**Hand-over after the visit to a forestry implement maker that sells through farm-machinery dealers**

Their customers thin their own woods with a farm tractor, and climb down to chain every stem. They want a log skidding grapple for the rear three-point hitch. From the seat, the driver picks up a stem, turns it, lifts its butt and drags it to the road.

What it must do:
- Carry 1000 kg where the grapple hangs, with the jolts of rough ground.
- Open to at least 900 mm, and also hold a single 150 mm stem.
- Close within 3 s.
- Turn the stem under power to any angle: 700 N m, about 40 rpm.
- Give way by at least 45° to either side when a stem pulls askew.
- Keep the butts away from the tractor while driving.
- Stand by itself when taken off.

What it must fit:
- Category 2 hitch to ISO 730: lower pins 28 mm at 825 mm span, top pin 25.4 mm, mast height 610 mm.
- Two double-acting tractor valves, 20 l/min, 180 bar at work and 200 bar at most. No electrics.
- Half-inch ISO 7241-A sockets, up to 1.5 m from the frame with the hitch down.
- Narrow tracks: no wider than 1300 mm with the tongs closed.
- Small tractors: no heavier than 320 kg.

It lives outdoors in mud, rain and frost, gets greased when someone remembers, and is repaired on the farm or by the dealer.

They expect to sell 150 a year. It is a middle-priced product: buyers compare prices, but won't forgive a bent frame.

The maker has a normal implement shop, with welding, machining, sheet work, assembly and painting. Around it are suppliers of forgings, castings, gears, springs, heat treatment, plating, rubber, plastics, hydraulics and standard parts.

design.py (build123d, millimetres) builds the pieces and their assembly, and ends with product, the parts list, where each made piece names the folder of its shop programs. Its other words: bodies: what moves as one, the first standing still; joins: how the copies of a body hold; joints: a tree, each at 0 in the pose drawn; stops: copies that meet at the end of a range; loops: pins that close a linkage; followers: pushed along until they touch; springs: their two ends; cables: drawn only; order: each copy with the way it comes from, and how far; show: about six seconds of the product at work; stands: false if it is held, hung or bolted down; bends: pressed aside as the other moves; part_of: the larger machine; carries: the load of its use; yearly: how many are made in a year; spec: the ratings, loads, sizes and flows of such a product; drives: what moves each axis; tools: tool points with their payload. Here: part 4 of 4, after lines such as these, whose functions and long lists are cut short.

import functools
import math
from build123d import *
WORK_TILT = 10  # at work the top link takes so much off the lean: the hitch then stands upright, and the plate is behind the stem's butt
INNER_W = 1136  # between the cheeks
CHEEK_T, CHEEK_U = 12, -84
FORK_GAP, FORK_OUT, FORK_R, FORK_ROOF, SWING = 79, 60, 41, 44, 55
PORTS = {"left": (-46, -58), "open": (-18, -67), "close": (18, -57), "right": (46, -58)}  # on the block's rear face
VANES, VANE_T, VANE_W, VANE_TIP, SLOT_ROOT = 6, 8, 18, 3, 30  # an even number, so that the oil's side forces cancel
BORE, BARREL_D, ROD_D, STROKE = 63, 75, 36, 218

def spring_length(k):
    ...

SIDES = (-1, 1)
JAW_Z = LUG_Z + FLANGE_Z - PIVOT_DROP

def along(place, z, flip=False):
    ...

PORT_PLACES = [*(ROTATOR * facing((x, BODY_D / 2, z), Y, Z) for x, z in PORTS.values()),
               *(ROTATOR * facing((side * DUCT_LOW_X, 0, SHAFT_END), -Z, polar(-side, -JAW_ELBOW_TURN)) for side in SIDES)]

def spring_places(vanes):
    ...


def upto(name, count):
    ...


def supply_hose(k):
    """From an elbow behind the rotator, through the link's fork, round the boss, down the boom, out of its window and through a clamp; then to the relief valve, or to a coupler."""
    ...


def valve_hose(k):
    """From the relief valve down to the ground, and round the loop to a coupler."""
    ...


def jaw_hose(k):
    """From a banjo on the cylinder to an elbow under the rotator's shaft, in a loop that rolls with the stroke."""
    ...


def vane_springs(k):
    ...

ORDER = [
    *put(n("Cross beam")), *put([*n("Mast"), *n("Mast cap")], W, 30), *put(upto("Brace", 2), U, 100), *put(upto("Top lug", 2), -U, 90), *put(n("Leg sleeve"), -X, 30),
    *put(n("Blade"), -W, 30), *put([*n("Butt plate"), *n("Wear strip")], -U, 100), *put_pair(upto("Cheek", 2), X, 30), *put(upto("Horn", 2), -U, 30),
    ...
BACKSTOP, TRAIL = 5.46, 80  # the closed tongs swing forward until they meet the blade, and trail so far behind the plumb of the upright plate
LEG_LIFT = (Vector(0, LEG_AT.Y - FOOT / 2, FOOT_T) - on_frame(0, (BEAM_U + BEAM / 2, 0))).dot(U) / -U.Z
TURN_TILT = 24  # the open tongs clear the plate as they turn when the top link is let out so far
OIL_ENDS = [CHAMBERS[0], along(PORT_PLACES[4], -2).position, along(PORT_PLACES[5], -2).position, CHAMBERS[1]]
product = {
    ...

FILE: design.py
    "stops": [*({"joint": "side swing", "at": side * SWING, "between": ["Top cover-1", "Pendulum link-1"]} for side in SIDES),
              {"joint": "pendulum", "at": BACKSTOP, "between": ["Outer tine-2", "Blade-1"]},
              {"joint": "leg", "at": 0, "between": ["Leg catch pin-1", "Leg sleeve-1"]}, {"joint": "leg", "at": LEG_LIFT, "between": ["Leg foot-1", "Mast-1"]},
              {"joint": "cylinder", "at": 0, "between": ["Piston-1", "Gland-1"]}, {"joint": "cylinder", "at": STROKE, "between": ["Piston-1", "Cylinder base-1"]}],
    "bends": [["Leg R-clip-1", "Leg pin-1"]],
    "followers": [{"joint": f"vane {k + 1}", "between": [f"Vane-{k + 1}", "Stator-1"], "toward": 1} for k in range(VANES)],
    "springs": [{"copy": copy, "from": ["head", list(place.position)], "to": [f"vane {k + 1}", list(along(place, spring_length(k)).position)]} for k in range(VANES) for copy, place in zip(vane_springs(k), spring_places([k]))],
    # At 180 bar the rotator's 286 cm3 give 820 N m, or 700 after friction; its throttles pass 12 l/min, which is 40 rpm, and its relief valve lets it slip at 910 N m.
    # The 63 mm piston pushes 56 kN, which is 7 kN at each tip at best, 5 kN fully closed and 2.7 kN fully open; 20 l/min close the tongs in 2 s.
    "drives": [{"joint": "rotator", "by": ["Stator-1", "Rotor shaft-1"], "rated": 700, "peak": 780, "speed": 240},
               {"joint": "cylinder", "by": ["Barrel-1", "Piston rod-1"], "rated": 56000, "peak": 62000, "speed": 107}],
    "tools": [{"on": "Belly plate-1", "at": [0, 0, JAW_Z - 120], "payload_kg": 1000}],
    # Supply: two double-acting valves of the tractor, 180 bar (200 at most), 20 l/min; in neutral they stop both drives and hold the jaws. There are no electrics.
    # Valve 1, in its float position while skidding: couplers 1 and 4, through the throttles and the relief valve, to the rotator's ports "left" and "right".
    # Valve 2: couplers 2 and 3 to "open" and "close", down the shaft, and by the two short hoses to the cylinder's rod side and base.
    # The cables are compact two-wire DN6 hydraulic hoses for 400 bar, with a least bend radius of 50. They lie loose in the boom, which gives the slack for both swings; their bores aren't drawn
    "cables": [*(supply_hose(k) for k in range(len(PORTS))), valve_hose(0), valve_hose(3), jaw_hose(0), jaw_hose(1)],
    "order": ORDER,
    "show": [{"move": {"hitch tilt": TURN_TILT, "pendulum": -TURN_TILT}, "seconds": 1},
             {"move": {"cylinder": STROKE}, "seconds": 1.2},
             {"move": {"rotator": 180}, "seconds": 1.2},
             {"move": {"cylinder": 60}, "seconds": 1.2},
             {"move": {"hitch tilt": WORK_TILT, "pendulum": -55, "side swing": 20}, "seconds": 1},
             {"move": {"hitch tilt": TURN_TILT, "pendulum": -TURN_TILT, "side swing": 0, "rotator": 360}, "seconds": 1.2}],
    "stands": False,  # at work it hangs on the tractor; parked, it stands on its blade, its leg and the closed tongs
    "carries": [{"on": [*upto("Outer tine", 2), *upto("Inner tine", 2)], "newtons": 10000}],
    "spec": {"grams": 270000,
             "size": [INNER_W + 2 * CHEEK_T, None, None],
             "work": [{"drive": "cylinder", "by": "fluid", "out": "outer jaw", "travel": 112, "rated": 56000}],
             "loads": [{"in": "Barrel-1", "bar": 200}, {"in": "Stator-1", "bar": 200}],
             "flows": [{"of": "oil", "bar": 200, "in": list(along(PORT_PLACES[port], -2).position), "out": list(end), "bore": 5} for port, end in enumerate(OIL_ENDS)],
             "mates": [["Top cover-1", "G3/8"], ["Rotor shaft-1", "G3/8"]]},
}
